Hand-over after my visit to a maker of battery modules.

They join cells to busbars with 400 µm aluminium wire and need a large-area wedge bonder (an ultrasonic wire welder) that takes whole modules. Operators with hoists stand to its left and right. Each must be able to load or unload while the other side's module is being bonded. Plan on 25 machines a year.

**The work**
- Module on its tray: 580 wide x 720 mm long, 70 kg. The module itself is at most 520 wide.
- The tray's ends are flat from 60 to 100 mm above its underside.
- Bonding plane 345 mm above the underside; nothing stands higher than 350.
- Contacts fill 280 x 550 mm, centred across the width, starting 20 mm from one end. Wires run in any direction.
- The hoist's forks need a 20 mm gap under the tray's outer edge.

**Performance**
- 2,500 wires an hour; 10 s from one module to the next.
- Bonds within 0.05 mm of the contacts; force up to 20 N.

**What it must fit**
- Their wedges: shank 3.175 mm, 69.4 long. Their spools: 116 x 34 mm, bore 20.
- Floor bay 2.1 x 2.1 m, doors shut; the operator's console may stand outside it. The way in is a door 1.0 m wide and 2.15 m high; parts may come off for that. The floor takes 2,300 kg, machine empty.
- Outlet NEMA L6-20, 208 V; air at 6 bar, G1/4; room at 18 to 28 °C.
- Their light curtain guards both loading places and reports on two channels through an M12 plug, 5 pins.
- Guarding to ISO 13849, performance level d.

**Money**
- Build cost at most €140,000.

# The design

All sizes are in mm unless marked.

## What 70 kg and 0.05 mm ask for

2,500 wires an hour leave 1.44 s a wire, for two bonds, a loop and a cut. The axes must therefore step quickly and settle at once. Temperature alone can use up much of the placing allowance: 550 mm of steel scale, 5 K from its middle temperature, grows by 550 x 11.5e-6 x 5 = 0.03 mm. So a camera finds marks on every module, and the axes only have to be true from there.

The load cases are a 70 kg tray pushed across the machine, 20 N at the wedge (42 N at the cut), and the reaction of a bridge that starts and stops all day.

## Move the head, not the module

| Choice | Taken | Rejected, and why |
|---|---|---|
| Bonding axes | Bridge of about 30 kg over still work; two motors of 120 N give 240 / 30 = 8 m/s² | Moving table: 70 kg x 8 = 560 N before the table's own mass |
| Base | Granite, 0.31 m³ x 2,900 = 0.9 t; 240 N shakes it at under 0.3 m/s² | Welded stand of 200 kg: 240 / 200 = 1.2 m/s² |
| Loading | Two nests on one shuttle | One nest: all the hoist's time counts against the 10 s |
| Shuttle drive | Rodless air cylinder, two end positions | Servo axis: another motor and drive, for accuracy that the camera makes needless |
| Bond force | Leaf springs, trimmed by a coil | Coil alone: 20 N / 7.5 N/A = 2.7 A, and 2.7² x 17 Ω = 120 W in the head |

At 8 m/s², a 20 mm step takes 2 x √(0.02 / 8) = 0.1 s.

## A way through under the beams

The work crosses from side to side, so the granite walls stand at front and rear, 1,146 apart. The shuttle plate, 1,040 deep, runs between them. Its top is 712 above the floor, which puts the bonding plane at 1,057 and the module's highest point at 1,062. The Y beams' undersides are at 1,122 and a raised gate's edge is at 1,090, so 28 stays free.

The nests are 610 apart. The shuttle sweeps three nest widths, 3 x 610 = 1,830.

The Y beams are steel, like their rails, so the pair doesn't bow as the room warms. Half the bridge's weight, 150 N in the middle of a free span of 1,154, bends a beam by about 0.003 (I = 7.6e6 mm⁴).

The granite rests on the frame's legs through four rubber pads of 70 x 160. About 1.4 t on them gives 0.3 MPa.

## One nest outside, and the machine still shut

A bulkhead stands between the nests. At each end of the stroke it fills the opening under one Y beam, with 4 to the walls and 6 to the beam. A polycarbonate gate shuts the other side. A gate weighs about 6.5 kg, and its cylinder of bore 20 lifts with 188 N. A pilot check valve holds the gate up when the air is dumped.

The shuttle's cylinder, bore 32, pushes with 483 N. That gives about 250 kg, with both trays loaded, 1.9 m/s².

In each nest the rear clamp has two cylinders of bore 40 (1,508 N) and the front one two of bore 32 (966 N). The rear bar therefore runs to its end and is the datum. The front bar meets a 720 tray after 9 of its 25 stroke. Both bars press from 67 to 97 above the plate, on the tray's flat ends.

For unloading, a lever rises through a notch in the shuttle plate, 25 above its top. Half of 70 kg is 343 N; the lift cylinder gives 483 x 660 / 685 = 465 N at the lever's tip. Its return spring and the lever's weight come off that, and must be worked out.

## Landing softly, then pressing hard

The transducer hangs on two parallel leaves, 0.4 thick, 16 wide and 24 free. Their rate is 2 x E b t³ / L³ = 31 N/mm. Spring and weight press with about 1.6 N at touchdown, and the coil lifts that off. Sinking 0.7 further gives 31 x 0.7 + 1.6 = 23 N, and the coil trims by 1.8 N at 0.24 A. For 20 N, 0.59 is enough.

The same motion cuts the wire. At 0.7 the fixed cutter is still 0.3 above the wire; at 1.3 it has left 0.1 of the 0.4. The wire clamp then tears the wire off. This saves a cutter drive, but the wedge presses with 42 N meanwhile.

The horn is titanium. With its piezo stack it is 79 long, about one wavelength at 60 kHz (5,000 m/s / 60,000 = 83), and only a thin flange near a node holds it. Its cross bore takes the 3.175 shank.

The head turns 440 degrees on a hollow shaft. Wire and leads run down the middle, so no cable loop swings round the head. A 60:20 belt raises the motor's 0.16 N m to 0.48.

A spring lifts the Z slide when power fails, so that the wedge isn't dragged over a module.

## Twenty-five a year: stock, plate and sheet

No piece earns a mould at this volume.

| Pieces | Material | Process, and what it asks |
|---|---|---|
| Frame | S235 tube | Sawn, welded, coated; vent holes in legs and ties |
| Slab, walls | Granite | Sawn, core-drilled, lapped; threads in glued inserts |
| Y beams | C45 | Milled, stress relieved, ground foot and rail seat, nickel |
| Bridge beam | 6061 | Two-cell extrusion, faced and drilled |
| Carriage, slide, rotary housing | 6061 | Milled, anodised; one through bore for both bearings |
| Head frame, carrier, holder | 7075 | Milled from block or plate; round window corners for the cutter |
| Leaves | Spring steel | Cut from hard strip, flat |
| Horn | Titanium grade 5 | Turned, wedge bore reamed |
| Clamp jaws | 420 stainless | Milled, hardened, lapped on the gripping face |
| Rotary cover | Resin | Printed; a lofted hood without a mould |
| Shuttle plate, nest walls | 6061 plate | Faced, drilled, anodised |
| Gates | 6063 bars, 6061 stiles, PC | Sawn, milled, routed |
| Covers, cabinet | DC01, 304 | Cut and bent; DC01 coated |

Bought: guides, linear motors, scales, servo drives, cylinders, valves, camera, piezo rings, wedge, cutter and controls. A 3 kVA transformer in a floor box turns the site's 208 V into 230 V for the drives.

## Built from the stone upwards

1. Weld and coat the frame; fit the feet.
2. Lower in pads and slab; slide in deck and walls from the side.
3. Bolt on spacers and beams, with rails, magnet tracks and scales.
4. Build the bridge aside and lower it onto the Y blocks; add carriage, Z slide, rotary unit and wire feed.
5. Screw the head carrier to the shaft; build the head on a bench and screw it to the carrier.
6. Fit set-up station and chains. Lift the shuttle in from the side, then add tables, gates, door and cabinet.
7. Wire the machine, then fit roof and console; calibrate, test the interlocks.

## Against the brief

The changes that I ask for from here on aren't yet in the model that follows. They hold up its release.

| Target | Verdict |
|---|---|
| Loading while the other side is bonded | Missed as wired: reaching through the light curtain cuts torque and air for the whole machine, so bonding stops and its clamps let go. Clamps and levers need an air supply of their own, with safe valves for each nest, and a larger safety relay with another setting, as all four outputs are taken: while an operator reaches in, it must keep the outer nest's clamps open and its lever still, or a clamp can crush a hand with 1,508 N |
| Tray 580 x 720 | Met: the nest is 600 x 754 with its clamps open, or 590 x 754 with the strips on the bulkhead |
| Contacts 280 x 550 | Met if the tray's end nearest the contacts lies in front, which the buyer has yet to confirm for both hoists: the wedge covers 370 x 870. Beside it, the camera still has 18 to spare at the left edge, or 8 if the tray lies 10 off centre |
| Bonding plane at 345, highest point 350 | Met: the wedge's tip travels from 1,044 to 1,086 |
| Any wire direction | Met: 440 degrees |
| Fork gap 20 | Missed as wired: the lever loses its air, and sinks, when the forks reach through the light curtain. With air of its own it leaves about 25 near the ends of the edge, and takes up part of the middle. The forks must lift by more than 25, to clear the raised lever, but by less than 28 until the tray is out from under the gate. No hoist keeps within 3, so the gates must rise 20 further, which makes the 28 into 48. A tray that catches on lever or gate can still tip off the forks, so the hoists need a height limit, to be worked out with the buyer. A tray that leans on the bulkhead has only 4 of its edge over the lever and can slip off, so a strip on each face of the bulkhead must keep it 10 away, with 14 over the lever |
| 20 N | Met by calculation; to be calibrated on the built-in load cell |
| 2,500 wires an hour | To be tested; estimate 3,600 |
| Exchange in 10 s | To be tested: gate 2.0 + shuttle 2.0 + gate 2.0 + parking the bridge 1.1 = 7.1 s, with the gates' further 20 but without ramps, the way to the first contact and the search for marks, which share the other 2.9 s |
| Within 0.05 | To be tested, also with 70 kg newly set down on the other nest, which overhangs its guides |
| Wedge and spool | Met: the horn takes the wedge of 3.175 x 69.4; the arbor takes bore 20 and width 34, with 2 free under a spool of 116 |
| Bay 2.1 x 2.1 m | Missed by 0.06 m in depth: 1.83 x 2.16 m without the console, because the transformer box stands on the floor in front. Without the box it is 1.90 m deep, so the box must go under a side table; its cords get longer, and the hoist's feet must clear it |
| Door 1.0 x 2.15 m | Met: 0.90 x 1.93 m with tables, shuttle, console and signal tower off |
| 2,300 kg | To be weighed: 1,750 for the basic machine + about 300 for tables, gates and shuttle = 2,050 |
| 208 V outlet, air | Met: at the transformer's full load 3,000 VA / 208 V = 14.4 A, under the 16 A that a 20 A outlet may carry continuously; G1/4 inlet, 6 bar |
| 18 to 28 °C | To be tested, with the placing |
| Light curtain | Met: M12 socket, two channels |
| Performance level d | Missed by the air, the rest to be assessed: guard switches have two channels, and two contactors stand in series. But the air hangs on one dump valve without feedback: category 1, level c at best. A monitored double valve must replace it |
| €140,000 | Not costed: the parts list must be priced before release. Air drives, stock guides and mould-free pieces serve it |

Weak spots, all but the first open until release:
- The last 90 of the tray's length lies beyond the wedge's reach. A module with contacts there won't do.
- The 42 N of the cut rest on a finished bond. Pull tests must show that this is harmless, and the buyer must say whether the contacts may take more than 20 N. If not, the cutter needs a drive of its own.
- The leaves see 3 E t δ / L² = 570 MPa at every cut. That must lie under the strip's endurance limit, to be worked out for the clamped edges; then their life is to be tested.
- At the bottom of its stroke the Z motor needs about 70 N for the cut. That is over its continuous 60 N, but under its peak of 120 N. The effective force over a whole wire has to be worked out.
- The Z spring pulls with only 35 N at the top, against an estimated 34 N of slide. Friction can stop it lower, but the tip stays above the module up to 35 + 24 x 27 / 42 = 50 N. The slide must be weighed.
- The bulkhead is taller than the raised wedge's tip. Only the controller keeps the shuttle still until the bridge is parked in front. A switch that the parked bridge closes must be added in the supply of the shuttle's valve.
- The tables are open. Without the light curtain's signal the shuttle has no air, but its 250 kg can still roll on, or be pushed while a tray is set down. A brake that closes without air must stop and hold it; the stopping time, to be measured, sets how far off the light curtain stands.
- One nest carries an 8 thick adapter plate, which must come off before a full tray goes in.

design.py (build123d, millimetres) builds the pieces and their assembly, and ends with product, the parts list, where each made piece names the folder of its shop programs. Its other words: bodies: what moves as one, the first standing still; joins: how the copies of a body hold; joints: a tree, each at 0 in the pose drawn; stops: copies that meet at the end of a range; couples: gears, screws, belts and cables; followers: pushed along until they touch; springs: their two ends; cables: drawn only; order: each copy with the way it comes from, and how far; show: about six seconds of the product at work; beside: lies by the product; yearly: how many are made in a year; spec: the ratings, loads, sizes and flows of such a product; drives: what moves each axis; tools: tool points with their payload; harnesses: wires and cables with their ends, holds and runs, cut to length. Part 1 of 11:

FILE: design.py
"""Large-area heavy wire wedge bonder with a twin-nest shuttle, lifting gates and side tables."""

import math
from collections import defaultdict, namedtuple
from contextlib import contextmanager
from functools import cache

from build123d import *


# A pair (from, to) is a span. Each module has a datum, ..._AT, and its spans are measured from there.

# Frame: the header's face is y = 0, and frame, granite, tables and gates are symmetric about y = MID
HEIGHT = 1920
MID = 800
SHEET = 2
SKIRT_Z = 55  # lower edge of frame and covers
ROOF_Z = HEIGHT - SHEET
FRAME_X, FRAME_Y = 423, 743  # outer faces, from the middle
TUBE, DEEP_TUBE, TUBE_WALL = 40, 60, 4
UPRIGHT_X, UPRIGHT_Y = FRAME_X - TUBE / 2, FRAME_Y - TUBE / 2
INNER_X, INNER_Y = FRAME_X - TUBE, FRAME_Y - TUBE
UPRIGHT_L, UPRIGHT_Z = ROOF_Z - SKIRT_Z, (ROOF_Z + SKIRT_Z) / 2
JAMB_Y = MID - FRAME_Y
JAMB_SLOT, JAMB_SLOT_R, JAMB_SLOT_Y, JAMB_SLOT_Z = (9, 28), 2, -4, (1000, 1562)
BASE_RAIL_Z, FLOOR_RAIL_Z, ROOF_RAIL_Z = SKIRT_Z + DEEP_TUBE / 2, SKIRT_Z + TUBE / 2, ROOF_Z - TUBE / 2
LOWER_RAIL_Z, UPPER_RAIL_Z = 410, 576  # carry the side tables
SILL_RAIL_Z, LINTEL_Z = 925, 1624
LEG, LEG_WALL, LEG_L, LEG_Y, LEG_PLATE = 80, 5, 280, 500, 15  # stand under the granite
LEG_X, LEG_Z = INNER_X - LEG / 2, SKIRT_Z + LEG_PLATE
LEG_CAP_L, LEG_BOLT_Y, BRACE_Z = 160, 62, (110, 300)
PAD_T = 15  # damping pad under the granite
VENT_D = 5  # in tubes that are welded shut
FOOT_D, FOOT_H, FOOT_THREAD, FOOT_STUD = 80, 35, 16, 80
TAB = (4, 40, 40)  # takes a cover screw or a lock's tongue
POST_WEB, POST_DEEP, POST_OUT, POST_BEVEL = 3, 82, 25, (12, 17)  # corner posts, beyond the frame's corner
BAY_X = FRAME_X - POST_WEB  # between the posts
CENTRE = Pos(0, MID, 0)

# Granite: a slab and two cross walls, each with two piers
SLAB, SLAB_TOP = (760, 1396, 220), 600
WALL_W, WALL_T, WALL_Y = 800, 123, 634.5
LEDGE_Z, PIER_Z, PIER_X, STONE_BEVEL = 945, 1080, 282, 4
WALL_BOLT_X = 180
INSERTS = {6: (14, 20), 8: (16, 28), 12: (22, 32), 16: (28, 40)}  # thread: outside and length
LEDGE_LIP, LEDGE_SCREW_X = 12, 229
DECK, DECK_SCREW = (840, 1136, 20), (340, 400)
DECK_WINDOW, DECK_WINDOW_R, DECK_WINDOW_Y = (600, 310), 30, (-290, 290)
HOSE_WAY_D, HOSE_WAY_AT = 50, (-150, 175)
LIFTING_BORE, LIFTING_PITCH, SLING_BORE, SLING_AT = 22, (500, 700), 40, (200, 230)

# Y beams: datum under the right beam's middle, below its rail
SPACER_L, SPACER_H = 115, 42
Y_RAIL_X, BEAM_L, BEAM_Z = 328, 1390, PIER_Z + SPACER_H
BEAM_X, RIB_X = (-34, 72), (-10, 33)
BEAM_INNER_H, BEAM_OUTER_H, RIB_H, RAIL_SHOULDER = 69, 48, 110, 3
BEAM_BOLT_X, BEAM_BOLT_PITCH = (-22, 53), 58
BEAM_SIDE_HOLES, BEAM_SIDE_PITCH, BEAM_SIDE_Z, BEAM_SIDE_THREAD = 18, 63, 55, (8, 14)
Y_TRAVEL, Y_RAIL_L, Y_TRACK_L, Y_TRACK_Z = 870, 1124, 1056, 80
Y_SCALE_L, Y_SCALE_Z, SCALE = 960, 89, (10, 0.2)
Y_STOP_Y, Y_STOP_W, Y_BUFFER_Z, Y_BUFFER = 568, 16, 37, (17, 16, 13)
Y_STOP = [(0, 29), (25, 29), (25, 0), (74, 0), (74, 22), (52, 47), (0, 46)]  # wiper and block run in under its nose
BUFFER_D, BUFFER_L, BUFFER_STUD, BUFFER_HOLE = 12, 12, (4, 6), 8.5
READ_HEAD, READ_HEAD_HOLES = (36, 16, 7), (18, 28)  # pitch of the threads in its back, and of the holes across it

# Bridge: datum in the middle of its front face
BRIDGE_Y, BRIDGE_Z = 309, 1277
BRIDGE_AT = Pos(0, BRIDGE_Y, BRIDGE_Z)
BRIDGE_L, BRIDGE_DEEP, BRIDGE_H = 590, 60, 144
BRIDGE_CELL, BRIDGE_CELL_R, BRIDGE_CELL_Z = (36, 42), 6, (-27, 27)
CHEEK_T = 15
CHEEK = [(-62, -50), (-62, 0), (-30, 48), (0, 48), (0, 72), (60, 72), (151, 0), (151, -25), (80, -75), (-25, -75)]
SADDLE, SADDLE_Y, Y_BLOCK_Y = (91, 230, 12), 56, 92
SADDLE_X, SADDLE_Z = BRIDGE_L / 2 + CHEEK_T, -17
COIL_PLATE, CHEEK_SCREW, SADDLE_SCREW_Y = (8, 150, 100), ((15, 45), 120), (-9, 28, 84, 121)
X_TRAVEL, X_RAIL_L, X_RAIL_Z, X_TRACK_L, X_SCALE_L, X_SCALE_Y = 370, 580, 56, 544, 440, 15
X_BUFFER, X_BUFFER_PAD, X_BUFFER_SIZE = (-46, -38), (6, 16, 44), (12, 18, 11)
X_BUFFER_NOTCH = (6, 22)  # in the carriage's edges
CHAIN_TRAY_X, CHAIN_TRAY_W, CHAIN_TRAY_Z, TRAY_LANE_Y, TRAY_TIE_X = (-250, 280), 164, -40, 206, (220, 75, -70)
X_CHAIN_AT, X_CHAIN_RUN, X_CHAIN_JOINT = (96, 120), 134, 23
KNIFE_L, KNIFE_Y, KNIFE_Z, KNIFE_BAR, KNIFE_PLATE_T, KNIFE_JETS = 396, (-1, 100), -139, (10, 14), 6, (24, 16)
GALLERY_D, GALLERY_L, GALLERY_Z, JET_D, JET_MOUTH, AIR_PORT = 3, 390, -10, 0.5, (1.5, 2), (5, 8)
KNIFE_POST, KNIFE_POST_AT = 12, (189, 48)
Y_CHAIN_AT, Y_CHAIN_RUNS = (358, 283, 1430.5), (103, 531)
HANGER_W, HANGER_T, HANGER_REACH = 100, 3, 60

# Cable ways: each chain carries three bundles side by side, tied down at both ends
LANES, LANE_PITCH, Z_LANE_PITCH, Y_LANE_X, TIE_HOLE = 3, 14, 12, 354, 3.5
COMB_W, COMB_H, COMB_FOOT, COMB_L, COMB_TIE, COMB_SCREWS = 56, 14, 20, 44, 34, (8, 36)
LADDER_RUN, LADDER_TOP, LADDER_TIES = (190, 90), 1866, (0.25, 0.75)
TIE_MOUNT, TIE_RIB = (19, 4.5), (6, 10)
CHEEK_TIE_AT, READER_TIE_AT, TRAY_ENTRY_X = (100, -35), (124, -24), -190
ROOF_TIE_Y, TOP_TIE_X, JAMB_TIE_Z, BASE_TIE_Y, RAIL_TIE_Y, COLUMN_TIE_Z = (480, 140, -140, -400, -570), (220, 0, -220), 1825, (250, 0, -250), (500, 100, -380), (260, 500, 740)
JAMB_WAY, JAMB_WAY_R, JAMB_WAY_Z, RAIL_WAY, RAIL_WAY_AT, GUARD_WAY, GUARD_WAY_Y, TABLE_WAY_Y, TABLE_WAY_Z = (12, 36), 5, (830, 1780), 16, (400, 670), 8, -13, (670, -500), -120
EARTH_STUD, EARTH_FLANGE, LUG_ROOM, MAINS_D, GROMMET = (6, 14), (12, 1), 2, 8.5, (20, 24, 1.5)

# Carriage: datum on the wedge's axis, at the height of the bridge's middle
TOOL_X, TOOL_Y, TOOL_Z = -12, 192, 1086
CARRIAGE_AT = Pos(TOOL_X, TOOL_Y, BRIDGE_Z)
X_PLATE = ((-90, 90), (65, 77), (-75, 145))
X_BLOCK_X, X_PAD_Y = 58, 89
Z_TRAVEL, Z_MIDDLE, Z_RAIL_X, Z_RAIL_Y, Z_RAIL_L, Z_RAIL_Z, Z_SEAT_W = 42, -10, 41, 44, 200, 28, 18
Z_BLOCK_Z, Z_COIL_Y, Z_TRACK_L = (-2, 103), 71, 144
Z_PLATE = ((-65, 45), (23, 31), (-74, 123))
Z_LUG_Z, Z_LUG_T, Z_LUG_LEG, Z_LUG_SCREW_Z, Z_HOOK_Z = (-10, 15), 12, 10, (14, 54), -4
Z_LUG_X = (Z_PLATE[0][0] - Z_LUG_T, Z_PLATE[0][0])
Z_PIN_D, Z_PIN_L, Z_PIN_THREAD, Z_PIN_X, HOOK_GROOVE = 6, 14, (4, 8), -69, (4.4, 1.6)
Z_BUFFER, Z_BUFFER_STUD, Z_BUFFER_AT, Z_STOP_H = (12, 11, 9), (3, 6), (sum(Z_LUG_X) / 2, 51, Z_LUG_Z[1]), 11
Z_SPRING_AT, Z_SPRING_D, Z_SPRING_WIRE, Z_SPRING_TURNS, Z_SPRING_FREE, Z_SPRING_L = (-84, 55), 12, 1.4, 52, 94, 150  # 35 to 62 N: lifts the slide without power
Z_STOPS = (Z_LUG_Z[0] - Z_TRAVEL - 1 - Z_PIN_D / 2, Z_LUG_Z[1] + Z_BUFFER[1])  # a pin under the lug, and a boss of the carriage over its buffer
Z_HOOK = HOOK_GROOVE[0] / 2 + Z_SPRING_WIRE  # from a pin's axis to the spring's end
Z_SEAT_EDGE = Z_MIDDLE - Z_RAIL_X - Z_SEAT_W / 2
Z_ANCHOR = (Z_LUG_X[0], Z_SPRING_AT[1], Z_HOOK_Z + Z_SPRING_L - 2 * Z_HOOK)
Z_BOSSES, BOSS_R = ((Z_STOPS[1], Z_STOPS[1] + Z_STOP_H), (132, X_PLATE[2][1])), 4.5  # the upper stop and the spring's anchor
X_READER_ARM = ((-20, 20), (77, 142), (80, 90))
SPOOL_ARM = ((-48, 42), (65, 335), (145, 151))
ARM_TIE_AT, CARRIAGE_TIE_AT, CABLE_HOLE, CABLE_HOLES = (-30, 149), (-80, 105), 8, ((6, 112), (46, 115))
SPOOL_AT, SPOOL_D, SPOOL_W, SPOOL_CORE, SPOOL_BORE = (308, 211), 116, 34, 64, 20
ARBOR_THREAD, ARBOR_BORE_L, ARBOR_LEAD, SPOOL_NUT = (12, 15), 20, (3, 5), (32, 12)
SPOOL_POST, SPOOL_WEB_T, SPOOL_WEB_X = ((-28, -22), (281, 333), (151, 234)), 5, (-60, -51)
Z_CHAIN_AT, Z_CHAIN_RUNS, Z_TIE_Z = (75, 68, 160), (48, 68), (106, 78)
Z_CHAIN_BLOCK = ((54, 96), (77, 95), (101, 134))
CABLE_BRACKET, BRACKET_FLANGE = ((45, 100), (42, 45), (60, 122)), (4, 24)
SLIDE_BOARD, SLIDE_BOARD_AT, SLIDE_BOARD_SCREWS, BOARD_T, BOARD_R, BOARD_GAP = (54, 48), (18, 109), ((-22, 8), (12, -20)), 1.6, 2, 1
SLIDE_SOCKETS = {"J1": (21, -7, 90, "signal"), "J2": (20, 13, 90, "piezo"), "J3": (-17, -17, 0, "signal"), "J4": (-8, -7, 0, "piezo"), "J5": (-10, 18, 0, "signal")}  # x, y, turn and kind
Z_READER_AT, Z_READER_EAR, Z_SCALE_L = (58, 53, 70), 12, 60

# Rotary unit, camera and wire feed, from the carriage's datum
P_TRAVEL, HEAD_TURN, VIEW_TURN, VIEW_OFFSET = 440, 45, 15, 28  # the light lies under the camera at VIEW_TURN
LENS_AT = (VIEW_OFFSET * math.cos(math.radians(VIEW_TURN)), VIEW_OFFSET * math.sin(math.radians(VIEW_TURN)))
P_HOUSING_R, P_HOUSING_Z, P_EAR_T, P_EAR_SCREWS = 22.5, (-65, 17), 9, ((-30, 40), (-55, -20))
P_BEARING, P_RACE, P_BALL, P_SLEEVE, LENS_SEAT = (20, 32, 7), 23.8, 3.5, (31.95, 28), (35.5, -2)
P_SEAT_D, P_HOUSING_BORE, WAVE_SPRING, BELT_ADJUST = (20.006, 19.995), 32.02, (24, 20.4, 2), 1.5  # the lower ring is pressed on, the upper one slides
P_BORE, P_SHOULDER, P_FLANGE_D, P_FLANGE_Z, P_BOLT_R = 13.5, 23, 36, (-81, -75), 14.5
TWIST_R, TWIST_D, STEADY, STEADY_FOOT, STEADY_SCREW_Z = 4.5, 3, ((-3.5, 7.5), (-3.5, 23), (38, 46)), (5, 64), (52, 59)  # the head's wires twist in the shaft
BELT_PITCH, BELT_W, BELT_T, BELT_Z, P_TEETH, MOTOR_TEETH, TOOTH_GAP, PULLEY_HUB = 2, 6, 0.8, 21, 60, 20, (1.1, 0.2), (27, 7, 13)
PULLEY_FLANGE, MOTOR_FLANGE = (42, -2, -1), (16, -1.5, -0.5)  # across, and from the belt's lower edge
P_CENTRES, P_MOTOR_TURN, P_MOTOR, P_MOTOR_L, P_MOTOR_Z, P_MOTOR_PCD = 74, 25, 40, 76, 11, 46
P_MOTOR_AT = (P_CENTRES * math.cos(math.radians(P_MOTOR_TURN)), P_CENTRES * math.sin(math.radians(P_MOTOR_TURN)))
P_MOTOR_PILOT, P_MOTOR_SCREWS = 30, [tuple(v + s * P_MOTOR_PCD / math.sqrt(8) for v in P_MOTOR_AT) for s in (1, -1)]
P_PLUG, P_PLUG_Z, P_PLUG_FACE, P_PLUG_SCREWS = (24, 20), (-14, -52), -P_MOTOR / 2 - 12, 16
COVER_R, COVER_LOW_R, COVER_Z, COVER_STEP_Z, COVER_BROW_Z = 42, 40.5, (-67, 62), -46, 19
COVER_CROWN, COVER_WALL, COVER_RIB = ((-3, 8, 37, 42), (-12, 21, 21, 62)), 3.5, (-50, 6)  # x, y, radius and z of its sections; the rib's angle and width
COVER_IN_R = COVER_R - COVER_WALL
CAMERA, CAMERA_Z, CAMERA_HOLES, LENS_D, C_MOUNT = (29, 29, 42), 37, (20, 30), 12, 25.4
MAST, MAST_SCREWS, MAST_HOLES = ((-58, -12), (15, 23), (50, 231)), (-50, (66, 117)), ((3, 7, 0), (2, 7, -10))  # holes: diameter, and x and z from each screw
WIRE_D, WIRE_GROOVE = 0.4, 0.5
FEED_X = (-12, -6)
FEED_PLATE = [(-8, 214), (14, 214), (14, 196), (24, 196), (40, 214), (70, 214), (96, 198), (112, 198), (112, 216), (88, 250), (88, 333), (-8, 333)]
FEED_COVER, FEED_COVER_WALL, WIRE_GUARD = ((-6, 10), (-8, 88), (253, 333)), (2, 10), (32, 3.5)
FEED_SEAM, GUARD_EARS, GUARD_EAR_SCREWS = (62, 2, 0.4), (57, 10), 49  # the round seam on the cover: across, wide and deep
FEED_ROLLER_AT, FEED_ROLLER_D, ROLLER_W, ROLLER_PIN, ROLLER_THREAD = (48, 272), 16, 8, 5, (3, 5)
PINCH_AT = (FEED_ROLLER_AT[0], FEED_ROLLER_AT[1] + FEED_ROLLER_D)
PINCH_ARM, PINCH_LEVER_H, PINCH_TAB, PINCH_W, PINCH_FORK, PINCH_AXLE, PINCH_AXLE_SEAT, PINCH_OPEN = 30, 10, (34, 4), 4, 14, (3, 10), 2.98, 8
PINCH_PIVOT = (PINCH_AT[0] - PINCH_ARM, PINCH_AT[1])
PINCH_SPRING_ARM, SPRING_POCKET, SPRING_PLAY, SPRING_SEAT = 15, 2, 0.4, (10, 24, 10)
SLACK_SENSOR, SLACK_SLOT, SLACK_SCREW_Z = ((-6, 6), (72, 82), (222, 248)), (4, 16), 227
IDLER_AT, IDLER_D, WIRE_PULLEY_AT, WIRE_PULLEY_D, PULLEY_RECESS = (11, 238), 22, (102, 207), 46, 2.5
FEED_TUBE_D, FEED_TUBE_BORE, FEED_TUBE_Z = 4, 2, (-93, 224)
TUBE_HOLDER = ((-6, 6), (-8, 12), (214, 224))

# Bond head: datum at the wedge's tip; the horn points to -y, the light stands at +x
HEAD_AT = Pos(TOOL_X, TOOL_Y, TOOL_Z) * Rot(0, 0, HEAD_TURN)
WEDGE_D, WEDGE_L, WEDGE_TAPER = 3.175, 69.4, 12  # 1/8 inch heavy wire wedge
HEAD_CARRIER = ((-34, 37), (-14.5, 14.5), (102, 110))
WIRE_TONGUE = (5, 7, 1.5)
CAGE_X, CAGE_Y, CAGE_FLOOR, CAGE_DECK, CAGE_END = (-40, -34), (-13, 13), (36, 41), (94, 102), -4
CAGE_WINDOW, FLOOR_WINDOW, CAGE_WINDOW_R, CAGE_STRUT = ((-8, 8), (48, 92)), ((-29, -11), (-5, 8)), 3, ((-10, -6), (10, 13))
CAGE_RUNG, CAGE_BRACE, CAGE_BRACE_T, CAGE_BRACE_SCREWS = (62, 65), ((-40, -6), (36, 101.5)), 1.5, ((-37, 45), (-37, 98), (-10, 98), (-14, 39))
CAGE_BRACE_WINDOWS = ([(-34, 58), (-9, 58), (-9, 94), (-34, 94)], [(-34, 42), (-14, 56), (-34, 56)], [(-30, 42), (-9, 42), (-9, 56.5)])
HOLDER_GAP = 13  # the horn passes through it untouched
LEAF_POST_Y, HOLDER_Y, LEAF_Z, LEAF_W, LEAF_T, LEAF_CLAMP_T = (54, 62), (20, 30), (78, 96), 16, 0.4, 1.5
LEAF_SCREW_X, LEAF_SCREW_Y, HOLDER_W, HOLDER_ARM_Z, TOUCHDOWN = 4.5, (26, 58), 18, (44, 49), 1.8
BOND_TRAVEL = 0.7  # of TOUCHDOWN, at the full bond force
HORN_Z, HORN_NOSE, HORN_TIP_D, HORN_CONE, HORN_BARREL_D, HORN_END = 64, -5, 6.5, 5, 12, 58  # one wavelength at 60 kHz with stack and back mass
FLANGE_D, FLANGE_Y, FLANGE_SCREW_R = 25, (HOLDER_Y[0] - 1.5, HOLDER_Y[0]), 9.5  # at the front node
PIEZO, PIEZO_RINGS, BACK_MASS_L = (12, 5, 2), 4, 7
ELECTRODE_T, ELECTRODE_TAB, ELECTRODE_TURNS, BOLT_SLEEVE = 0.3, (10, 2.5), (-35, -95), (4.9, 0.4)  # live and earthed electrodes in turn
STACK_PITCH = PIEZO[2] + ELECTRODE_T
STACK_L = PIEZO_RINGS * STACK_PITCH
ACTUATOR_X, CUP_D, CUP_BORE, CUP_Z, CUP_FLOOR = -20, 24, 20, (60, 80), 73
CUP_BEVEL, CUP_NECK, CUP_FLANGE, CUP_STEM = 1.5, (15, 80, 82), (20, 82, 84), 8
MAGNET, POLE, FORCE_COIL, BOBBIN_H, COIL_TURNS, COIL_WIRE, COIL_AMPS = (15, 10), (15, 3), (19.4, 15.6, 7), 8, 350, 0.16, 0.24
COIL_OHMS, COIL_FORCE, DC_VOLTS, BOND_FORCE = 17, 7.5, 24, 25  # the coil gives so many N an ampere
PRELOAD_AT, REST_SCREW_Y = (-15, 25), 10.5
HEAD_BOARD, HEAD_BOARD_AT, HEAD_BOARD_SCREWS = (40, 48), (46, 78), ((13, 20), (-12, 20), (-12, 4))
HEAD_SOCKETS = {"J1": (3, 13, 0, "signal"), "J2": (4, 4.5, 0, "piezo"), "J3": (-2, -19, 0, "piezo"), "J4": (11, -19, 0, "piezo"), "J5": (13, -10.5, 0, "signal"), "J6": (-13, -18, 0, "signal"), "J7": (12.5, -3.5, 0, "signal")}
TOOL_BLOCK = ((-4, 5), (-13, 10), (34, 43))
WIRE_Y, GUIDE_D, GUIDE_BORE, CUTTER_Y, CUTTER_D = -7.5, 1.6, 0.8, 3.8, 2
GUIDE_KNEE_Z, GUIDE_TIP, CUTTER_EDGE = 10, (-2.5, 2.4), (1.7, 1.4)  # y and z; the wedge's shank draws out between the two
CUT_TRAVEL = CUTTER_EDGE[1] - WIRE_D / 4  # of TOUCHDOWN: a quarter of the wire is left, and the guide's lip is still 0.65 over the work
HEAD_TUBE, HEAD_TUBE_SEAT, HEAD_TUBE_Z, JAW_EAR = (1.8, 1.2), 1.75, (104, 93, 74), (-2.5, (53, 57))
JAW_Z, RAM_D, RAM_SEAT, RAM_IN, RAM_OUT = (43, 50), 3, 3.05, 8, 6
CLAMP_PIEZO, CLAMP_OPEN, CLAMP_BITE = ((-31, -8), (-13, -7), (41, 50)), 0.18, 0.12  # the wire stops the ram so far short of its rest: 8 N of grip without power
HEIGHT_ENCODER = ((-42, -27), (13, 24), (44, 100))
SCALE_PAD, HEIGHT_SCALE_L, ENCODER_WINDOW = ((-26, ACTUATOR_X), (13.5, 24.5), (66, LEAF_Z[0] - LEAF_T)), 10, (0.3, 6, 4)  # the scale runs 0.8 before the window
LIGHT, LIGHT_WINDOW, LIGHT_Z, LIGHT_HANGER = 29, 16, (39, 47), (12, 5)
LIGHT_WALL, LIGHT_LEDGE, DIFFUSER_T, LIGHT_SCREWS, LIGHT_SOCKETS = 1.5, (1, 0.6), 1, ((-3, 11.5), (3, 11.5)), {"J1": (10.8, 4, 90, "pads")}
LIGHT_WELL = (LIGHT - 2 * LIGHT_WALL, (LIGHT + LIGHT_WINDOW) / 2 - LIGHT_WALL)
LIGHT_WELL_AT = (0, (LIGHT_WINDOW - LIGHT_WELL[1]) / 2)

# Set-up station on the front ledge: datum at its left front corner
STATION_AT = Pos(-15, 152, LEDGE_Z + SHEET)
STATION = (294, 62, 51)
STATION_LINE, BOND_Z = 12, 1048  # button and prism lie so far behind the base's middle, within the wedge's reach; test plate and work stand so high
TEST_BLOCK, TEST_BLOCK_X, TEST_BLOCK_BEVEL, TEST_BLOCK_SCREWS, TEST_PLATE = (116, 46, 46), 90, 5, ((-20, -13), (20, -13)), (110, 25, 4)
TEST_PLATE_END = (13, 1)  # the raised strips under its screws
LOAD_CELL_BOX, LOAD_CELL_X, LOAD_CELL_SCREWS, LOAD_BUTTON = (20, 40, 50), 162, ((0, -13), (0, 2)), (8, 0.5)
CAMERA_SOCKET_AT, CAMERA_SOCKET_L = (INNER_X, 86, 1001), 28
PRISM_STAND, PRISM_X, PRISM_SCREWS, PRISM, PRISM_CHEEK = (46, 36, 20), 197, ((-17.5, 0), (17.5, 0)), 25, 5
SETUP_CAMERA, SETUP_CAMERA_X, SETUP_CAMERA_SCREWS, SETUP_LENS = (62, 56, 70), 262, ((-21, -7), (21, -7)), (12, 33)

# Shuttle: datum under the middle of its plate; one nest stands in the machine, the other over a table
SHUTTLE_TRAVEL, SHUTTLE_Z = 610, 698
SHUTTLE_AT = Pos(SHUTTLE_TRAVEL / 2, MID, SHUTTLE_Z)
SHUTTLE, SHUTTLE_R = (2 * SHUTTLE_TRAVEL, 1040, 14), 12
SHUTTLE_RAIL_Y, SHUTTLE_RAIL_L, SHUTTLE_BLOCK_X, RISER, RISER_FOOT = 505, 1140, 220, ((-40, 40), (-25, 55), (0, 48)), 14
SHUTTLE_DRIVE_Y, SHUTTLE_DRIVE, SHUTTLE_SLIDER_L, REED, REED_Z = -80, (840, 56, 56), 160, (30, 5, 8), 26
NEST_CHAIN_Y, NEST_CHAIN_RUN, NEST_HOSE_AT, NEST_HOSE_HOLE, NEST_TIE_Y = 60, 30, (100, 450), 12, (-170, -20, 365)
NEST_CHAIN_RUNS = (SHUTTLE_TRAVEL / 2 + NEST_CHAIN_RUN, NEST_CHAIN_RUN)
BULKHEAD_GAP, BULKHEAD_SCREWS = (4, 6), (2, 900)  # to the granite walls and to the Y beams
BULKHEAD = (10, 2 * (WALL_Y - BULKHEAD_GAP[0]) - WALL_T, BEAM_Z - BULKHEAD_GAP[1] - SHUTTLE_Z - SHUTTLE[2])
FLAG_D, FLAG_L, FLAG_SEAT = 16, 142, 16.25  # ends 5 before a guard switch
LEVER_NOTCH, NOTCH_END = 35, 75  # deep; y at which it ends
NEST_WALL, NEST_WALL_Y = (SHUTTLE_TRAVEL - BULKHEAD[0], 20, 176), 400
NEST_HOLES, NEST_HOLE_PITCH, NEST_THREAD = (2, 7), (200, 115), 6
CLAMP_X, CLAMP_Z, CLAMP_STROKE, CLAMP_BAR, CLAMP_ROD_OUT = 265, 82, 25, (560, 12, 30), 21
COMPACT_ROD, COMPACT_PORT = 12, 8.2
HOSE_COVER = (450, 42, 36)
ADAPTER, ADAPTER_R, ADAPTER_AT, ADAPTER_PORT = (285, 540, 8), 3, (-150, -115), (15, 195)

# Side tables: datum on the top, in the middle of the edge at the frame
TABLE_Z, TABLE_W, TABLE_L, TABLE_T = 620, 484, 1490, 8
TABLE_AT = Pos(FRAME_X, 0, TABLE_Z)
TABLE_DEEP, RIM_H, RIB_T, GUSSET_FOOT, GUSSET_Y = 220, 36, 6, 157, (-742, -250, 250, 742)
GUSSET_HOLE, GUSSET_HOLES, FRONT_GUSSET_HOLES = 6, (45, (-58, -118)), ((222, 282), (-28, -118))  # x and z
TABLE_SLOT, TABLE_SLOT_AT, FIXTURE_THREAD = (24, 110), (462, 388), 8
TABLE_HOLES = [(453, 697), (412, 697), (468, 650), (459, 580), (468, 531), (412, 446), (412, 292), (331, 555), (229, 495), (175, 553), (162, 427), (334, -161), (223, -432), (155, -498), (167, -548), (351, -666)]
TABLE_PORT, TABLE_PORT_AT, LIFT_TIE_X = 14, (84, 636), 780
PIVOT_Y, PILLOW_X, LEVER_X = 170, (823, 863), 886
PILLOW_H, PILLOW_FOOT, PILLOW_BOLTS, PILLOW_BODY, PILLOW_RING = 33.3, (38, 127, 14), 95, (64, 26), (28.2, (-12.7, 18.3))  # UCP204
LEVER_L, LEVER_H, LEVER_T, LEVER_SHAFT = 685, 64, 15, (20, 94)
LEVER_PIN_D, LEVER_PIN_Y, LEVER_PIN_PITCH = 4, 147, 52  # dowel holes
LIFT_X, LIFT_REACH, LIFT_STROKE, LEVER_STUD = 868, 660, 50, (20, 30)
STUD_Z = -20  # from the lever's middle: lifted, it stays under the shuttle plate
STUD_THREAD, STUD_SLOT, LEVER_FLAT = 10, (2.2, 3), 1
LIFT_AT, LIFT_ROD_OUT = (LIFT_X - FRAME_X, PIVOT_Y + LIFT_REACH - MID), TABLE_T + PILLOW_H + STUD_Z - LEVER_STUD[0] / 2

# Gates: datum on the table top, under the middle of the right gate's pane
GATE_AT = Pos(449, 0, TABLE_Z)
GATE_TRAVEL, GATE_Z, GATE_BAR, GATE_STILE, GATE_PANE_T, PANE_GROOVE = 380, (90, 536), 20, (27, 12), 6, 5  # open, a gate clears the raised wedge's tip by 4
COLUMN_Y, COLUMN_W, COLUMN_H, COLUMN_X, COLUMN_T, COLUMN_EDGE = 572, 105, 805, (-11, 11), 6, 22
COLUMN_BLOCK_X, COLUMN_BLOCK_H, COLUMN_PORT, COLUMN_PORT_Z = (-23, 5), 25, 22, 42
COLUMN_BOLT_AT, COLUMN_CORE = (-3, 13.5), 8.5  # a screw port in the edge rib, tapped M10 at the foot
GATE_RAIL_L, GATE_BLOCK_Z, GATE_HALF = 790, (135, 390), 547
GATE_DRIVE_AT, GATE_TUBE_D, GATE_BOSS, GATE_SLIDER = (-9, 625), 22, (12, 13), (26, 40, 70)
GATE_VALVE, VALVE_STEM, VALVE_PORTS = (22, 12, 12), 8, ((6, 5), (4, -5))  # each port: its hose, and its height over the stem
GATE_LINK, GATE_LINK_Z = ((-21, -13.5), (0, 58), (-10, 10)), 345
GATE_STOP, GATE_STOP_Y = (24, 22), 535
SCREEN_BAR, SCREEN_BAR_X, SCREEN_BLOCK, SCREEN_BLOCK_Y = (14, 980, 75), -16, (12, 260, 34), SHUTTLE_DRIVE_Y
GUARD_SWITCH, GUARD_SWITCH_Z, SWITCH_STAND_AT = (36, 22, 13), (106, 272), (399, 560)
GATE_SWITCH_OUT = 15.5  # puts the lower switch 3 from the gate's aluminium stile
GATE_REED, GATE_REED_Y, GATE_REED_WAY = ((-7, 5), (-4, 4), (110, 770)), 651, (-4, 666)  # its rail beside the slider, and its cable's hole in the table

# Covers
SIDE_PANEL_L, SIDE_PANEL_Z, LOWER_COVER_Z = 1494, (1135, HEIGHT), (SKIRT_Z, 397)
PANEL_FOLD, PANEL_FOLD_L = 13, (1300, 1400)
GRIP, GRIP_RIM, GRIP_Y, GRIP_Z = (90, 30, 14), 4, 353, 1532
PANEL_SCREW_Y, STIFFENER_Z, STIFFENER_SCREW_Z, STIFFENER, WELD_NUT = 242, 1408, 1400, (1300, 46, 13), (10, 4)
LOCK_D, LOCK_REACH, TONGUE, SIDE_LOCK = 30, 24, (70, 18, 3), (604, 301)
ESCUTCHEON = (48, 36)  # of the box lid's lock
TONGUE_RAMP = (4.5, 1.8)  # draws a door in against its seal
LOCK_FLATS, LOCK_HOLE_FLATS = 19.8, 20.1  # the usual quarter-turn cut-out, 22 with four flats
PANEL_TAB_Z, COVER_LEDGE, COVER_BAR, LOCK_IN, KEEP_REACH = 1533, 24, (4, 30), 40, 60
PANEL_THREAD, PANEL_HOLE, PANEL_NUT = 22, 22.3, (29, 6)
HEADER_Z, HEADER_CHIN_Z, ROOF_FRONT, ROOF_LIP = 1645, 1615, -22, 12
ROOF_LUG, ROOF_LUG_X, ROOF_LUG_EYE, ROOF_LUG_SCREWS = (32, 20, 8), 300, (13, 6, 8), (18, 14)
WINDOW, WINDOW_Z, PANE, PANE_Y = (596, 200), 1783, (315, 4, 216), (5.5, 12)
WINDOW_TRACK, TRACK_END, TRACK_GROOVE, PANE_GRIP = (620, 14, 10), 5, PANE[1] + 0.4, (16, 14, 30)
PANE_TRAVEL = WINDOW[0] / 2 - PANE_GRIP[0] - 10
PANE_SWITCH, PANE_MAGNET = (13, 18, 30), (16, 6, 24)
CONTROL_X, KEY_Z, START_Z, STOP_Z, SOCKET_Z, LAMP_BUTTON_Z = 367, 1856, 1777, 1701, (1703, 1744), 1784
LEGEND, TWIN_PITCH, BUTTON_TRAVEL, BUTTON_DEEP, SOCKET_DEEP = (30, 54), 26, 3, 44, 34
LAMP, LAMP_EAR = (596, 22, 18), 20
TOWER_AT, TOWER_D, TOWER_TUBE, TOWER_STALK, TOWER_BASE_H, TOWER_LAMP_H, TOWER_CAP_H, TOWER_PCD = (-360, 130), 40, 22, 75, 96, 50, 14, 46
APRON_Y, APRON_Z, SWITCH_COLUMN_X, APRON_BEND = (-58, 17), 961, (-BAY_X, -332), 10
SILL_X, SILL_H, SILL_SLOT, SILL_SLOT_R, SILL_SLOT_Y = (SWITCH_COLUMN_X[1], BAY_X), 62, (706, 36), 5, -29
TRAY_DEEP, EARTH_AT, BLANK_AT = 40, (-401, -21), (-357, -21)
MAIN_SWITCH, MAIN_SWITCH_BODY, MAIN_SWITCH_Z = 68, 48, 872
FRONT_COVER_Y, FRONT_COVER_Z, FRONT_COVER_DEEP = -22, (59, 894), 20
FRONT_GRIP_Z, FRONT_LOCK, COVER_BAR_Z = 690, (233, 787), 850
COVER_MAGNET = (13, LOCK_REACH - COVER_BAR[0] - SHEET)
STOP_PIN, STOP_PIN_L, STOP_PIN_OUT = 5, 10, 4  # the front cover stands on two of them

# Front door: slides down behind the sill; datum in the middle of its top, on its back face
DOOR_RAIL_X, DOOR_RAIL_L, DOOR_RAIL_TOP, DOOR_TRAVEL = 400, 1160, 1580, 598
DOOR_W, DOOR_T, DOOR_H, DOOR_TOP, DOOR_STILE, DOOR_BAR, DOOR_PANE_T = 832, 26, 650, 1013, 36, 20, 5
DOOR_AT = Pos(0, JAMB_Y - 10, DOOR_TOP)
DOOR_BLOCK_Z, DOOR_HANDLE = (-75, -575), (164, 16, 20)
DOOR_TAIL, DOOR_BUFFER_X, DOOR_STOP, DOOR_SWITCH_AT = (170, 42, DOOR_TOP - DOOR_H - SKIRT_Z - TUBE - BUFFER_L), 35, (40, 17), (41, 17)
DOOR_STOP_DROP = SILL_RAIL_Z - TUBE / 2 - (SKIRT_Z + TUBE + 2 * BUFFER_L + HANGER_T + DOOR_TRAVEL)
BALANCER, BALANCER_X, BALANCER_DROP = (100, 30), -65, 55

# Console: datum on the middle of the desk's top
ROD_XY, ROD_D, ROD_Z = (-360, -111), 25, (430, 810)
MOUNT, MOUNT_BEVEL, MOUNT_X, MOUNT_CAP_T = (44, 22), 2, -368, 12
ARM_L, ARM_TURN, ARM_W, ARM_Z, ARM_RISE, ARM_HUB_D, ARM_HUB_H, ARM_SWING = 410, 198, 40, 690, 264, 50, 62, (0, 60)
DESK_Z, DESK_TURN, DESK_SWING, DESK_PIVOT_D = 1035, -6, (-30, 10), 20
COLLAR_H, COLLAR_PRONG, COLLAR_PLAY, CONDUIT_D, DESK_CONDUIT_AT = 16, (8, 12), (0.1, 1), 25, (8, 76)
DOG_R, DOG_W, DOG_ARC, COLLAR_DOG_H, DESK_DOG_H = 18.5, 7, 40, 8, 5  # curved dogs, milled on collar and arm, end the two swings
STOP_GROOVE = DOG_W + 0.1
ARM_HUB_Z, ARM_TOP, ARM_NECK, ARM_BLEND, ARM_BORE = ARM_RISE - ARM_HUB_H, ARM_RISE - 2, 28, 10, ROD_D + 0.06
ARM_FOOT = [(ARM_NECK, ARM_HUB_H), (-ARM_NECK, ARM_HUB_H), (-ARM_NECK, 0), (ARM_HUB_D, 0)]
ARM_OUTLINE = ARM_FOOT + [(ARM_L - x, ARM_RISE - z) for x, z in ARM_FOOT]
GLAND_D, ELBOW, ELBOW_Z, ELBOW_WAY = 28, (24, 26), 400, (-0.9, 0, -0.44)
PLUG_DEEP, CONDUIT_L, CONDUIT_LOOP = 20, 825, [(-450, -98, 365), (-526, -118, 360), (-600, -134, 420), (-675, -155, 547), (-718, -166, 690), (-729, -165, 800)]
ARM_AT = Pos(*ROD_XY, ARM_Z) * Rot(0, 0, ARM_TURN)
DESK_AT = ARM_AT * Pos(ARM_L, 0, DESK_Z - ARM_Z) * Rot(0, 0, DESK_TURN - ARM_TURN)
DESK, DESK_R, DESK_EDGE_R, DESK_SEAM, DESK_TRAY, DESK_TRAY_AT = (480, 320, 25), 35, 5, (2, 1.5), (170, 78), (135, 102)
INSET, INSET_T, INSET_AT, INSET_LEAD_Y = 152, 12, (122, -30), 30
DRAWER_CHEEK, DESK_BASE_T = ((165, 195), (-150, 110), (-75, -25)), 6
DRAWER_W, DRAWER_Y, DRAWER_Z, DRAWER_FRONT_H, DRAWER_TRAVEL = 302, (-241, -70), (-72, -50), 32, 91
SLIDE_L, SLIDE_CAGE = 180, 70
KEYBOARD, KEY_PITCH, KEYS = (282, 132, 14), 18, (15, 6)
MONITOR_POST, MONITOR_POST_Y = (72, 38, 420), 76
MONITOR, MONITOR_Z, MONITOR_TILT, VESA, VESA_PLATE_T = (534, 312, 42), 366, 4, 100, 12

# Rear cabinet and transformer box
CABINET, CABINET_DOOR_DEEP, DOOR_GAP = (838, UPRIGHT_L, 192), 18, 2
CABINET_AT = Plane((0, MID + FRAME_Y, UPRIGHT_Z), x_dir=(-1, 0, 0), z_dir=(0, 1, 0)).location  # y up, z out of its door
GEAR_PLATE, GEAR_PLATE_OFF = (820, 1700, 2.5), 6
CABLE_PORT, CABLE_PORT_R, CABLE_PORTS = (120, 30), 10, [(-330, 872), (330, 872), (-150, -872), (300, -872), (-300, -872), (-180, 872)]
UNIT_EAR, AIR_UNIT, AIR_INLET_Z = 12, (110, 50, 56), 110
LINE_SOCKET_AT, LINE_SOCKET = (-CABINET[0] / 2, 880, 120), (27, 4, 18)  # collar across and high, and depth behind the wall
DIN_RAIL_L, DIN_RAIL_H, DIN_RAIL_Y, DUCT, DUCT_Y = 590, 7.5, (640, 400), (600, 40, 60), (780, 520, 270, -130)
DUCT_SLOT, DUCT_PITCH, RISER_DUCT_L, RISER_DUCT_AT, FOOT_TIE_AT, AIR_LANE_Y = 12, 25, 1500, (385, 50), (270, -790), -495
PLATE_LANE_X, PLATE_TIE_Y, DRIVE_LANE_Y, PLATE_BOSS_X, PLATE_BOSS_D = 334, (780, 540, 300, 60), -75, 225, 30
DRIVE, DRIVE_Y, DRIVE_PITCH, FIN_PITCH = (40, 168, 170), 110, 70, 7
COMPUTER, COMPUTER_AT = (300, 220, 110), (-145, -340)
GENERATOR, GENERATOR_AT, GENERATOR_TRAY, GENERATOR_LID_T, GENERATOR_SCREWS = (172, 132, 56), (210, -306), (2.5, 30), 1.5, (80, 20)
GENERATOR_NOTCHES, GENERATOR_NOTCH, GENERATOR_VENT, GENERATOR_VENTS = ((-53, 1), (55, 1), (-58, -1)), (36, 28), (3, 40), (8, 56, 16, 2)
GENERATOR_BOARD, AMPLIFIER_BOARD, CARD_SCREW_IN, STANDOFF, STANDOFF_SEAT, CARD_HOLDER_H = (160, 120), (140, 100), 5, (7, 6), 5.4, 10
GENERATOR_SOCKETS = {"J1": (-60, 52, 180, "terminal"), "J2": (55, 54, 180, "small terminal"), "J3": (-58, -46, 0, "bus"), "J4": (-44, 54, 180, "small terminal")}
AMPLIFIER_SOCKETS = {"J1": (-51, -42, 0, "terminal"), "J2": (-30, -36, 0, "bus"), "J3": (-10, -36, 0, "bus"), "J4": (59, 12, 90, "D-sub"), "J5": (60, -27, 90, "upright terminal")}
SOCKETS = {"Slide board": SLIDE_SOCKETS, "Head board": HEAD_SOCKETS, "Light board": LIGHT_SOCKETS, "Generator board": GENERATOR_SOCKETS, "Amplifier board": AMPLIFIER_SOCKETS}
JACK_PEG, JACK_PEGS = 3.2, (11.43, -7.62)  # RJ45 jack: apart, and from the middle of its pads
VALVE_ISLAND, VALVES, VALVE_AT, AIR_UNIT_AT = (200, 110, 25), 8, (-150, -600), (200, -600)
FILTER, FILTER_CUT, FILTER_Y, FAN, DOOR_LOOP_Y = 204, 177, (-790, 790), (120, 62), (90, -260)
HINGE_L, HINGE_LEAF, HINGE_D, HINGE_PIN, HINGE_PIN_OUT, HINGE_OPEN, LID_OPEN = 60, 12, 10, 5, 5, 180, 93
SEAL, SEAL_LIP, PORT_LINING, MAINS_PLUG, MAINS_PLUG_AT = (4, 3), 6, (2, 5, 1.5), (40, 75), (250, 1850)
BOX, BOX_AT, BOX_PLATE = (408, 300, 196), Pos(52, -205, 14), (408, 340, 14)
TRANSFORMER, TERMINAL_STRIP, GLAND_Y = (200, 170, 160), ((100, 112), (-42, 42), (40, 70)), (-24, 24)

# Rows of screws, as count and pitch, and the places of single ones
TRAY_SCREWS, KNIFE_SCREWS, NEST_WALL_SCREWS, TABLE_SCREWS, SCREEN_SCREWS, STRIP_SCREWS = (3, 225), (6, 72), (3, 220), (3, 620), (2, 800), (2, 680)
APRON_SCREWS, MOUNT_SCREWS, ROOF_SCREWS, CABINET_SCREWS, CABINET_HINGES, DUCT_SCREWS = (4, 240, 460), (4, 100), (3, 630), (4, 540), (3, 750), (2, 570)
Y_STOP_SCREW_Y, FEED_PLATE_SCREW_Z, TUBE_HOLDER_SCREW_Y, SPOOL_ARM_SCREW_X, ENCODER_SCREW_Z, JAW_SCREW_AT = (38, 62), (203, 221), (-5, 7), (-43, 31), (50, 94), (3.2, -4)
PISTON_SCREW_X, DRIVE_SCREW_PITCH, COLUMN_SCREW_PITCH, COLUMN_FOOT_Y, LINK_SCREW_PITCH, SWITCH_SCREW_PITCH = (25, 65), 36, 40, 648, 10, 22
MAST_TIE_Z, SLAB_TIE_Y, KEEP_SCREWS = 195, (290, 560), (24, 17)
RAIL_SCREWS, TRACK_SCREWS = {"Y": 10, "X": 4, "Z": 8, "shuttle": 7, "gate": 5, "door": 10}, {"Y": 8, "X": 17, "Z": 2}  # from end to end; a track's stand in pairs

# Bought units, at their catalogue sizes
Guide = namedtuple("Guide", "name rail_w rail_h waist pitch screw sink height gap wide long steel along across thread deep rail_grams grams")
GUIDE_9 = Guide("miniature 9", 9, 6.5, 7.4, 20, 3, 3.5, 10, 2, 20, 28.9, 18.9, 10, 15, 3, 3, 0.38, 16)
GUIDE_12 = Guide("miniature 12", 12, 8, 10, 25, 3, 4.5, 13, 3, 27, 34.7, 21.7, 15, 20, 3, 3.5, 0.65, 34)
GUIDE_15 = Guide("15", 15, 15, 11, 60, 4, 5.3, 28, 4.3, 34, 61.4, 39.4, 26, 26, 4, 5, 1.45, 180)
GUIDE_20 = Guide("20", 20, 17.5, 15, 60, 5, 8.5, 30, 4.6, 44, 77.5, 50.5, 36, 32, 5, 6, 2.21, 300)
WIPER_T, WIPER_SCREW_Z, WIPER_SCREW_H = 5, 21, 1.6
Motor = namedtuple("Motor", "force peak track_w pitch rows pole coil_l coil_w along across grams")
Y_MOTOR = Motor(120, 240, 50, 48, 42, 12, 143, 53, 100, 30, 900)
X_MOTOR = Motor(180, 400, 68, 32, 59, 16, 160, 64, 140, 40, 1300)
Z_MOTOR = Motor(60, 120, 50, 48, 42, 12, 93, 53, 50, 30, 600)
MOTOR_H, TRACK_PLATE, TRACK_H, AIR_GAP = 40, 4.5, 8.2, 0.5
Chain = namedtuple("Chain", "inner_h inner_w high wide radius pitch window", defaults=[0.6])  # window: the share of a pitch that is open
Y_CHAIN, X_CHAIN, Z_CHAIN = Chain(35, 57, 45, 73, 135, 46), Chain(25, 57, 35, 73, 75, 46), Chain(15, 40, 22, 50, 38, 24, 0.15)
NEST_CHAIN = Chain(13, 25, 17, 35, 30, 20)
CHAIN_END = 14  # fixing screws, from a chain's end
END_LINK, END_FOOT = 2 * CHAIN_END, 1  # the bracket that tows a chain
Compact = namedtuple("Compact", "bore stroke side long holes slant reed", defaults=[False])  # slant: the diagonal on which its two screws stand

COMPACTS = {"Datum": Compact(40, CLAMP_STROKE, 54.5, 70, 38, -1), "Clamp": Compact(32, CLAMP_STROKE, 47, 69, 32.5, 1), "Lift": Compact(32, LIFT_STROKE, 47, 94, 32.5, 1, True)}
NEST_CYLINDERS = ("Datum", "Clamp")  # on the rear and on the front wall
Coil = namedtuple("Coil", "wire outer turns free fitted")
PINCH_SPRING, PRELOAD_SPRING = Coil(0.6, 6, 9, 22, 15), Coil(0.5, 6, 14, 24.5, 22)  # 6.5 and 0.7 N
Stepper = namedtuple("Stepper", "side long holes thread deep shaft")
FEED_STEPPER, SPOOL_STEPPER = Stepper(28, 32, 23, 2.5, 2.5, 17), Stepper(42.3, 23, 31, 3, 4.5, 24)
STEPPER_SHAFT, STEPPER_PILOT, SHAFT_FLAT = 5, 22, 0.5
PITCH = {2: 0.4, 2.5: 0.45, 3: 0.5, 4: 0.7, 5: 0.8, 6: 1, 8: 1.25, 10: 1.5, 12: 1.75, 16: 2}
CLEARANCE = {2: 2.4, 2.5: 2.9, 3: 3.4, 4: 4.5, 5: 5.5, 6: 6.6, 8: 9, 10: 11, 12: 13.5, 16: 17.5}
CAP_HEAD = {2: (3.8, 1.5), 2.5: (4.5, 2), 3: (5.5, 2.5), 4: (7, 3), 5: (8.5, 4), 6: (10, 5), 8: (13, 6), 10: (16, 8), 12: (18, 10), 16: (24, 14)}  # across, key
BUTTON_HEAD = {3: (5.7, 2), 4: (7.6, 2.5), 5: (9.5, 3), 6: (10.5, 4)}
COUNTERBORE = {2: 4.2, 2.5: 5, 3: 6, 4: 8, 5: 10, 6: 11, 8: 15, 16: 26}
FOOT_NUT, BUSH_NUT, EARTH_NUT, WASHER = "ISO4032 M16", "ISO4035 M8", "ISO7040 M6", (6.4, 18, 1.6)
NUTS = {FOOT_NUT: (16, 24, 14.8), BUSH_NUT: (8, 13, 4), EARTH_NUT: (6, 10, 5.2)}  # thread, across flats, height
LOCK_COLLAR = (9.4, 7)  # of the self-locking earth nut: across, and its top
CAP, BUTTON, GRUB = "ISO4762", "ISO7380", "ISO4026"
SCREW_NAMES = {CAP: "Cap screw", BUTTON: "Button screw", GRUB: "Set screw"}
AIR_BAR, PRESS_FIT, DRIVER_SLOT = 6, 0.012, (1.6, 1)
RAIL_DEVICES = {  # name: unit, size, colour, grams
    "Breaker": ("circuit breaker 2 pole, C16, 230 V", (35.6, 85, 68), "white", 250),
    "Contactor": ("safety contactor 3 pole, 18 A, coil 24 V", (45, 85, 97), "grey", 480),
    "Power supply": ("rail power supply 230 V to 24 V, 480 W", (85, 125, 128), "grey", 1500),
    "Terminals": ("set of 32 rail terminals 4 mm2, with earth and fuse terminals", (166, 50, 52), "grey", 380),
    "Controller": ("programmable controller with I/O and fieldbus, 24 V 12 W", (130, 100, 75), "dark grey", 550),
    "Safety relay": ("configurable safety relay, 20 safe inputs, 4 safe outputs switched apart, 24 V 3 W", (45, 99, 114), "yellow", 240),
}
RAIL_ROWS = (("Power supply", "Terminals", "Contactor", "Contactor", "Breaker"), ("Controller", "Safety relay", "Terminals"))
RAIL_GAPS = (20, 12.5)  # between the devices of each row

# Material and finish
WHITE_STEEL = ("mild steel S235", "#f1f0ea paint")
WHITE_SHEET = ("steel DC01", "#f1f0ea paint")
GREY_SHEET = ("steel DC01", "#dcdcd4 paint")
BLACK_SHEET = ("steel DC01", "black paint")
ZINC_SHEET = ("galvanised steel DX51D", "zinc steel")
STAINLESS = ("stainless steel 304", "stainless steel")
TURNED_STAINLESS = ("stainless steel 303", "stainless steel")
ALUMINIUM = ("aluminium 6061-T6", "aluminium")
BLACK_ALUMINIUM = ("aluminium 6061-T6", "black anodised")
PROFILE = ("aluminium 6063-T6", "aluminium")
BLACK_PROFILE = ("aluminium 6063-T6", "black anodised")
BLACK_ACETAL = ("acetal (POM)", "black plastic")
GRANITE = ("granite", "#3a3b3e granite")
POLYCARBONATE = ("PC", "clear")
SPRING_WIRE, CIRCUIT_BOARD, BLACK_BOARD = ("spring steel", "steel"), ("FR4", "green plastic"), ("FR4", "black plastic")
BLACK_PLASTIC, GREY_PLASTIC = ("PA6", "black plastic"), ("PA6", "grey plastic")

RIGHT, LEFT, BACK, FRONT, UP, DOWN = (1, 0, 0), (-1, 0, 0), (0, 1, 0), (0, -1, 0), (0, 0, 1), (0, 0, -1)
ORIGIN, HERE, CUT = (0, 0, 0), Location(), Mode.SUBTRACT
STANDING, HANGING = (Align.CENTER, Align.CENTER, Align.MIN), (Align.CENTER, Align.CENTER, Align.MAX)
BOTH = (1, -1)
HALVES, FLIPS = (HERE, Rot(0, 0, 180)), (HERE, Rot(180, 0, 0))
SIDES = ((1, "Right"), (-1, "Left"))


# ---------------------------------------------------------------- Features

PIECES = {}  # name: its entry in product
HOLES = defaultdict(dict)  # name: {(mouth, way, diameter, depth): "clear", "sink", "tap" or "seat"}, in the piece's coordinates


def made(name, stuff, **more):
    """Enters the piece that the function below it builds."""
    PIECES[name] = {"folder": name.lower().replace(" ", "_"), "material": stuff[0], "finish": stuff[1], **more}
    return cache


def bought(name, unit, stuff, grams, **more):
    PIECES.setdefault(name, {"bought": unit, "material": stuff[0], "finish": stuff[1], "grams": round(grams, 1), **more})
    return cache


def standard_part(name, standard, **more):
    PIECES[name] = {"bought": standard, **more}
    return cache


def thread(d, start, end, male=True, pitch=None):
    return {"male": male, "d": d, "pitch": pitch or PITCH[d], "from": list(start), "to": list(end)}


def thrust(bore):
    return round(AIR_BAR * 0.1 * math.pi * bore**2 / 4)


def wide(size, centre=0):
    return centre - size / 2, centre + size / 2


def middle(span):
    return (span[0] + span[1]) / 2


def length(span):
    return span[1] - span[0]


def row(count, pitch, centre=0):
    return [centre + (k - (count - 1) / 2) * pitch for k in range(count)]


def grid(xs, ys, zs):
    xs, ys, zs = (v if isinstance(v, (list, tuple)) else [v] for v in (xs, ys, zs))
    return [(x, y, z) for x in xs for y in ys for z in zs]


def facing(point, out, x_dir=None):
    """A place whose z points out of a face."""
    return Plane(point, x_dir=x_dir, z_dir=out).location


def block(x, y, z, mode=Mode.ADD):
    with Locations((middle(x), middle(y), middle(z))):
        Box(abs(length(x)), abs(length(y)), abs(length(z)), mode=mode)


def rods(d, starts, way, long, mode=Mode.ADD):
    with Locations(*[facing(start, way) for start in starts]):
        Cylinder(d / 2, long, align=STANDING, mode=mode)


def bores(d, mouths, way, deep):
    rods(d, mouths, way, deep, CUT)


def across(axis, span):
    """The sketch plane for an extrusion over a span: (y, z) for x, (x, z) for y, (x, y) for z."""
    return {"x": Plane.YZ.offset(span[0]), "y": Plane.XZ.offset(-span[1]), "z": Plane.XY.offset(span[0])}[axis]
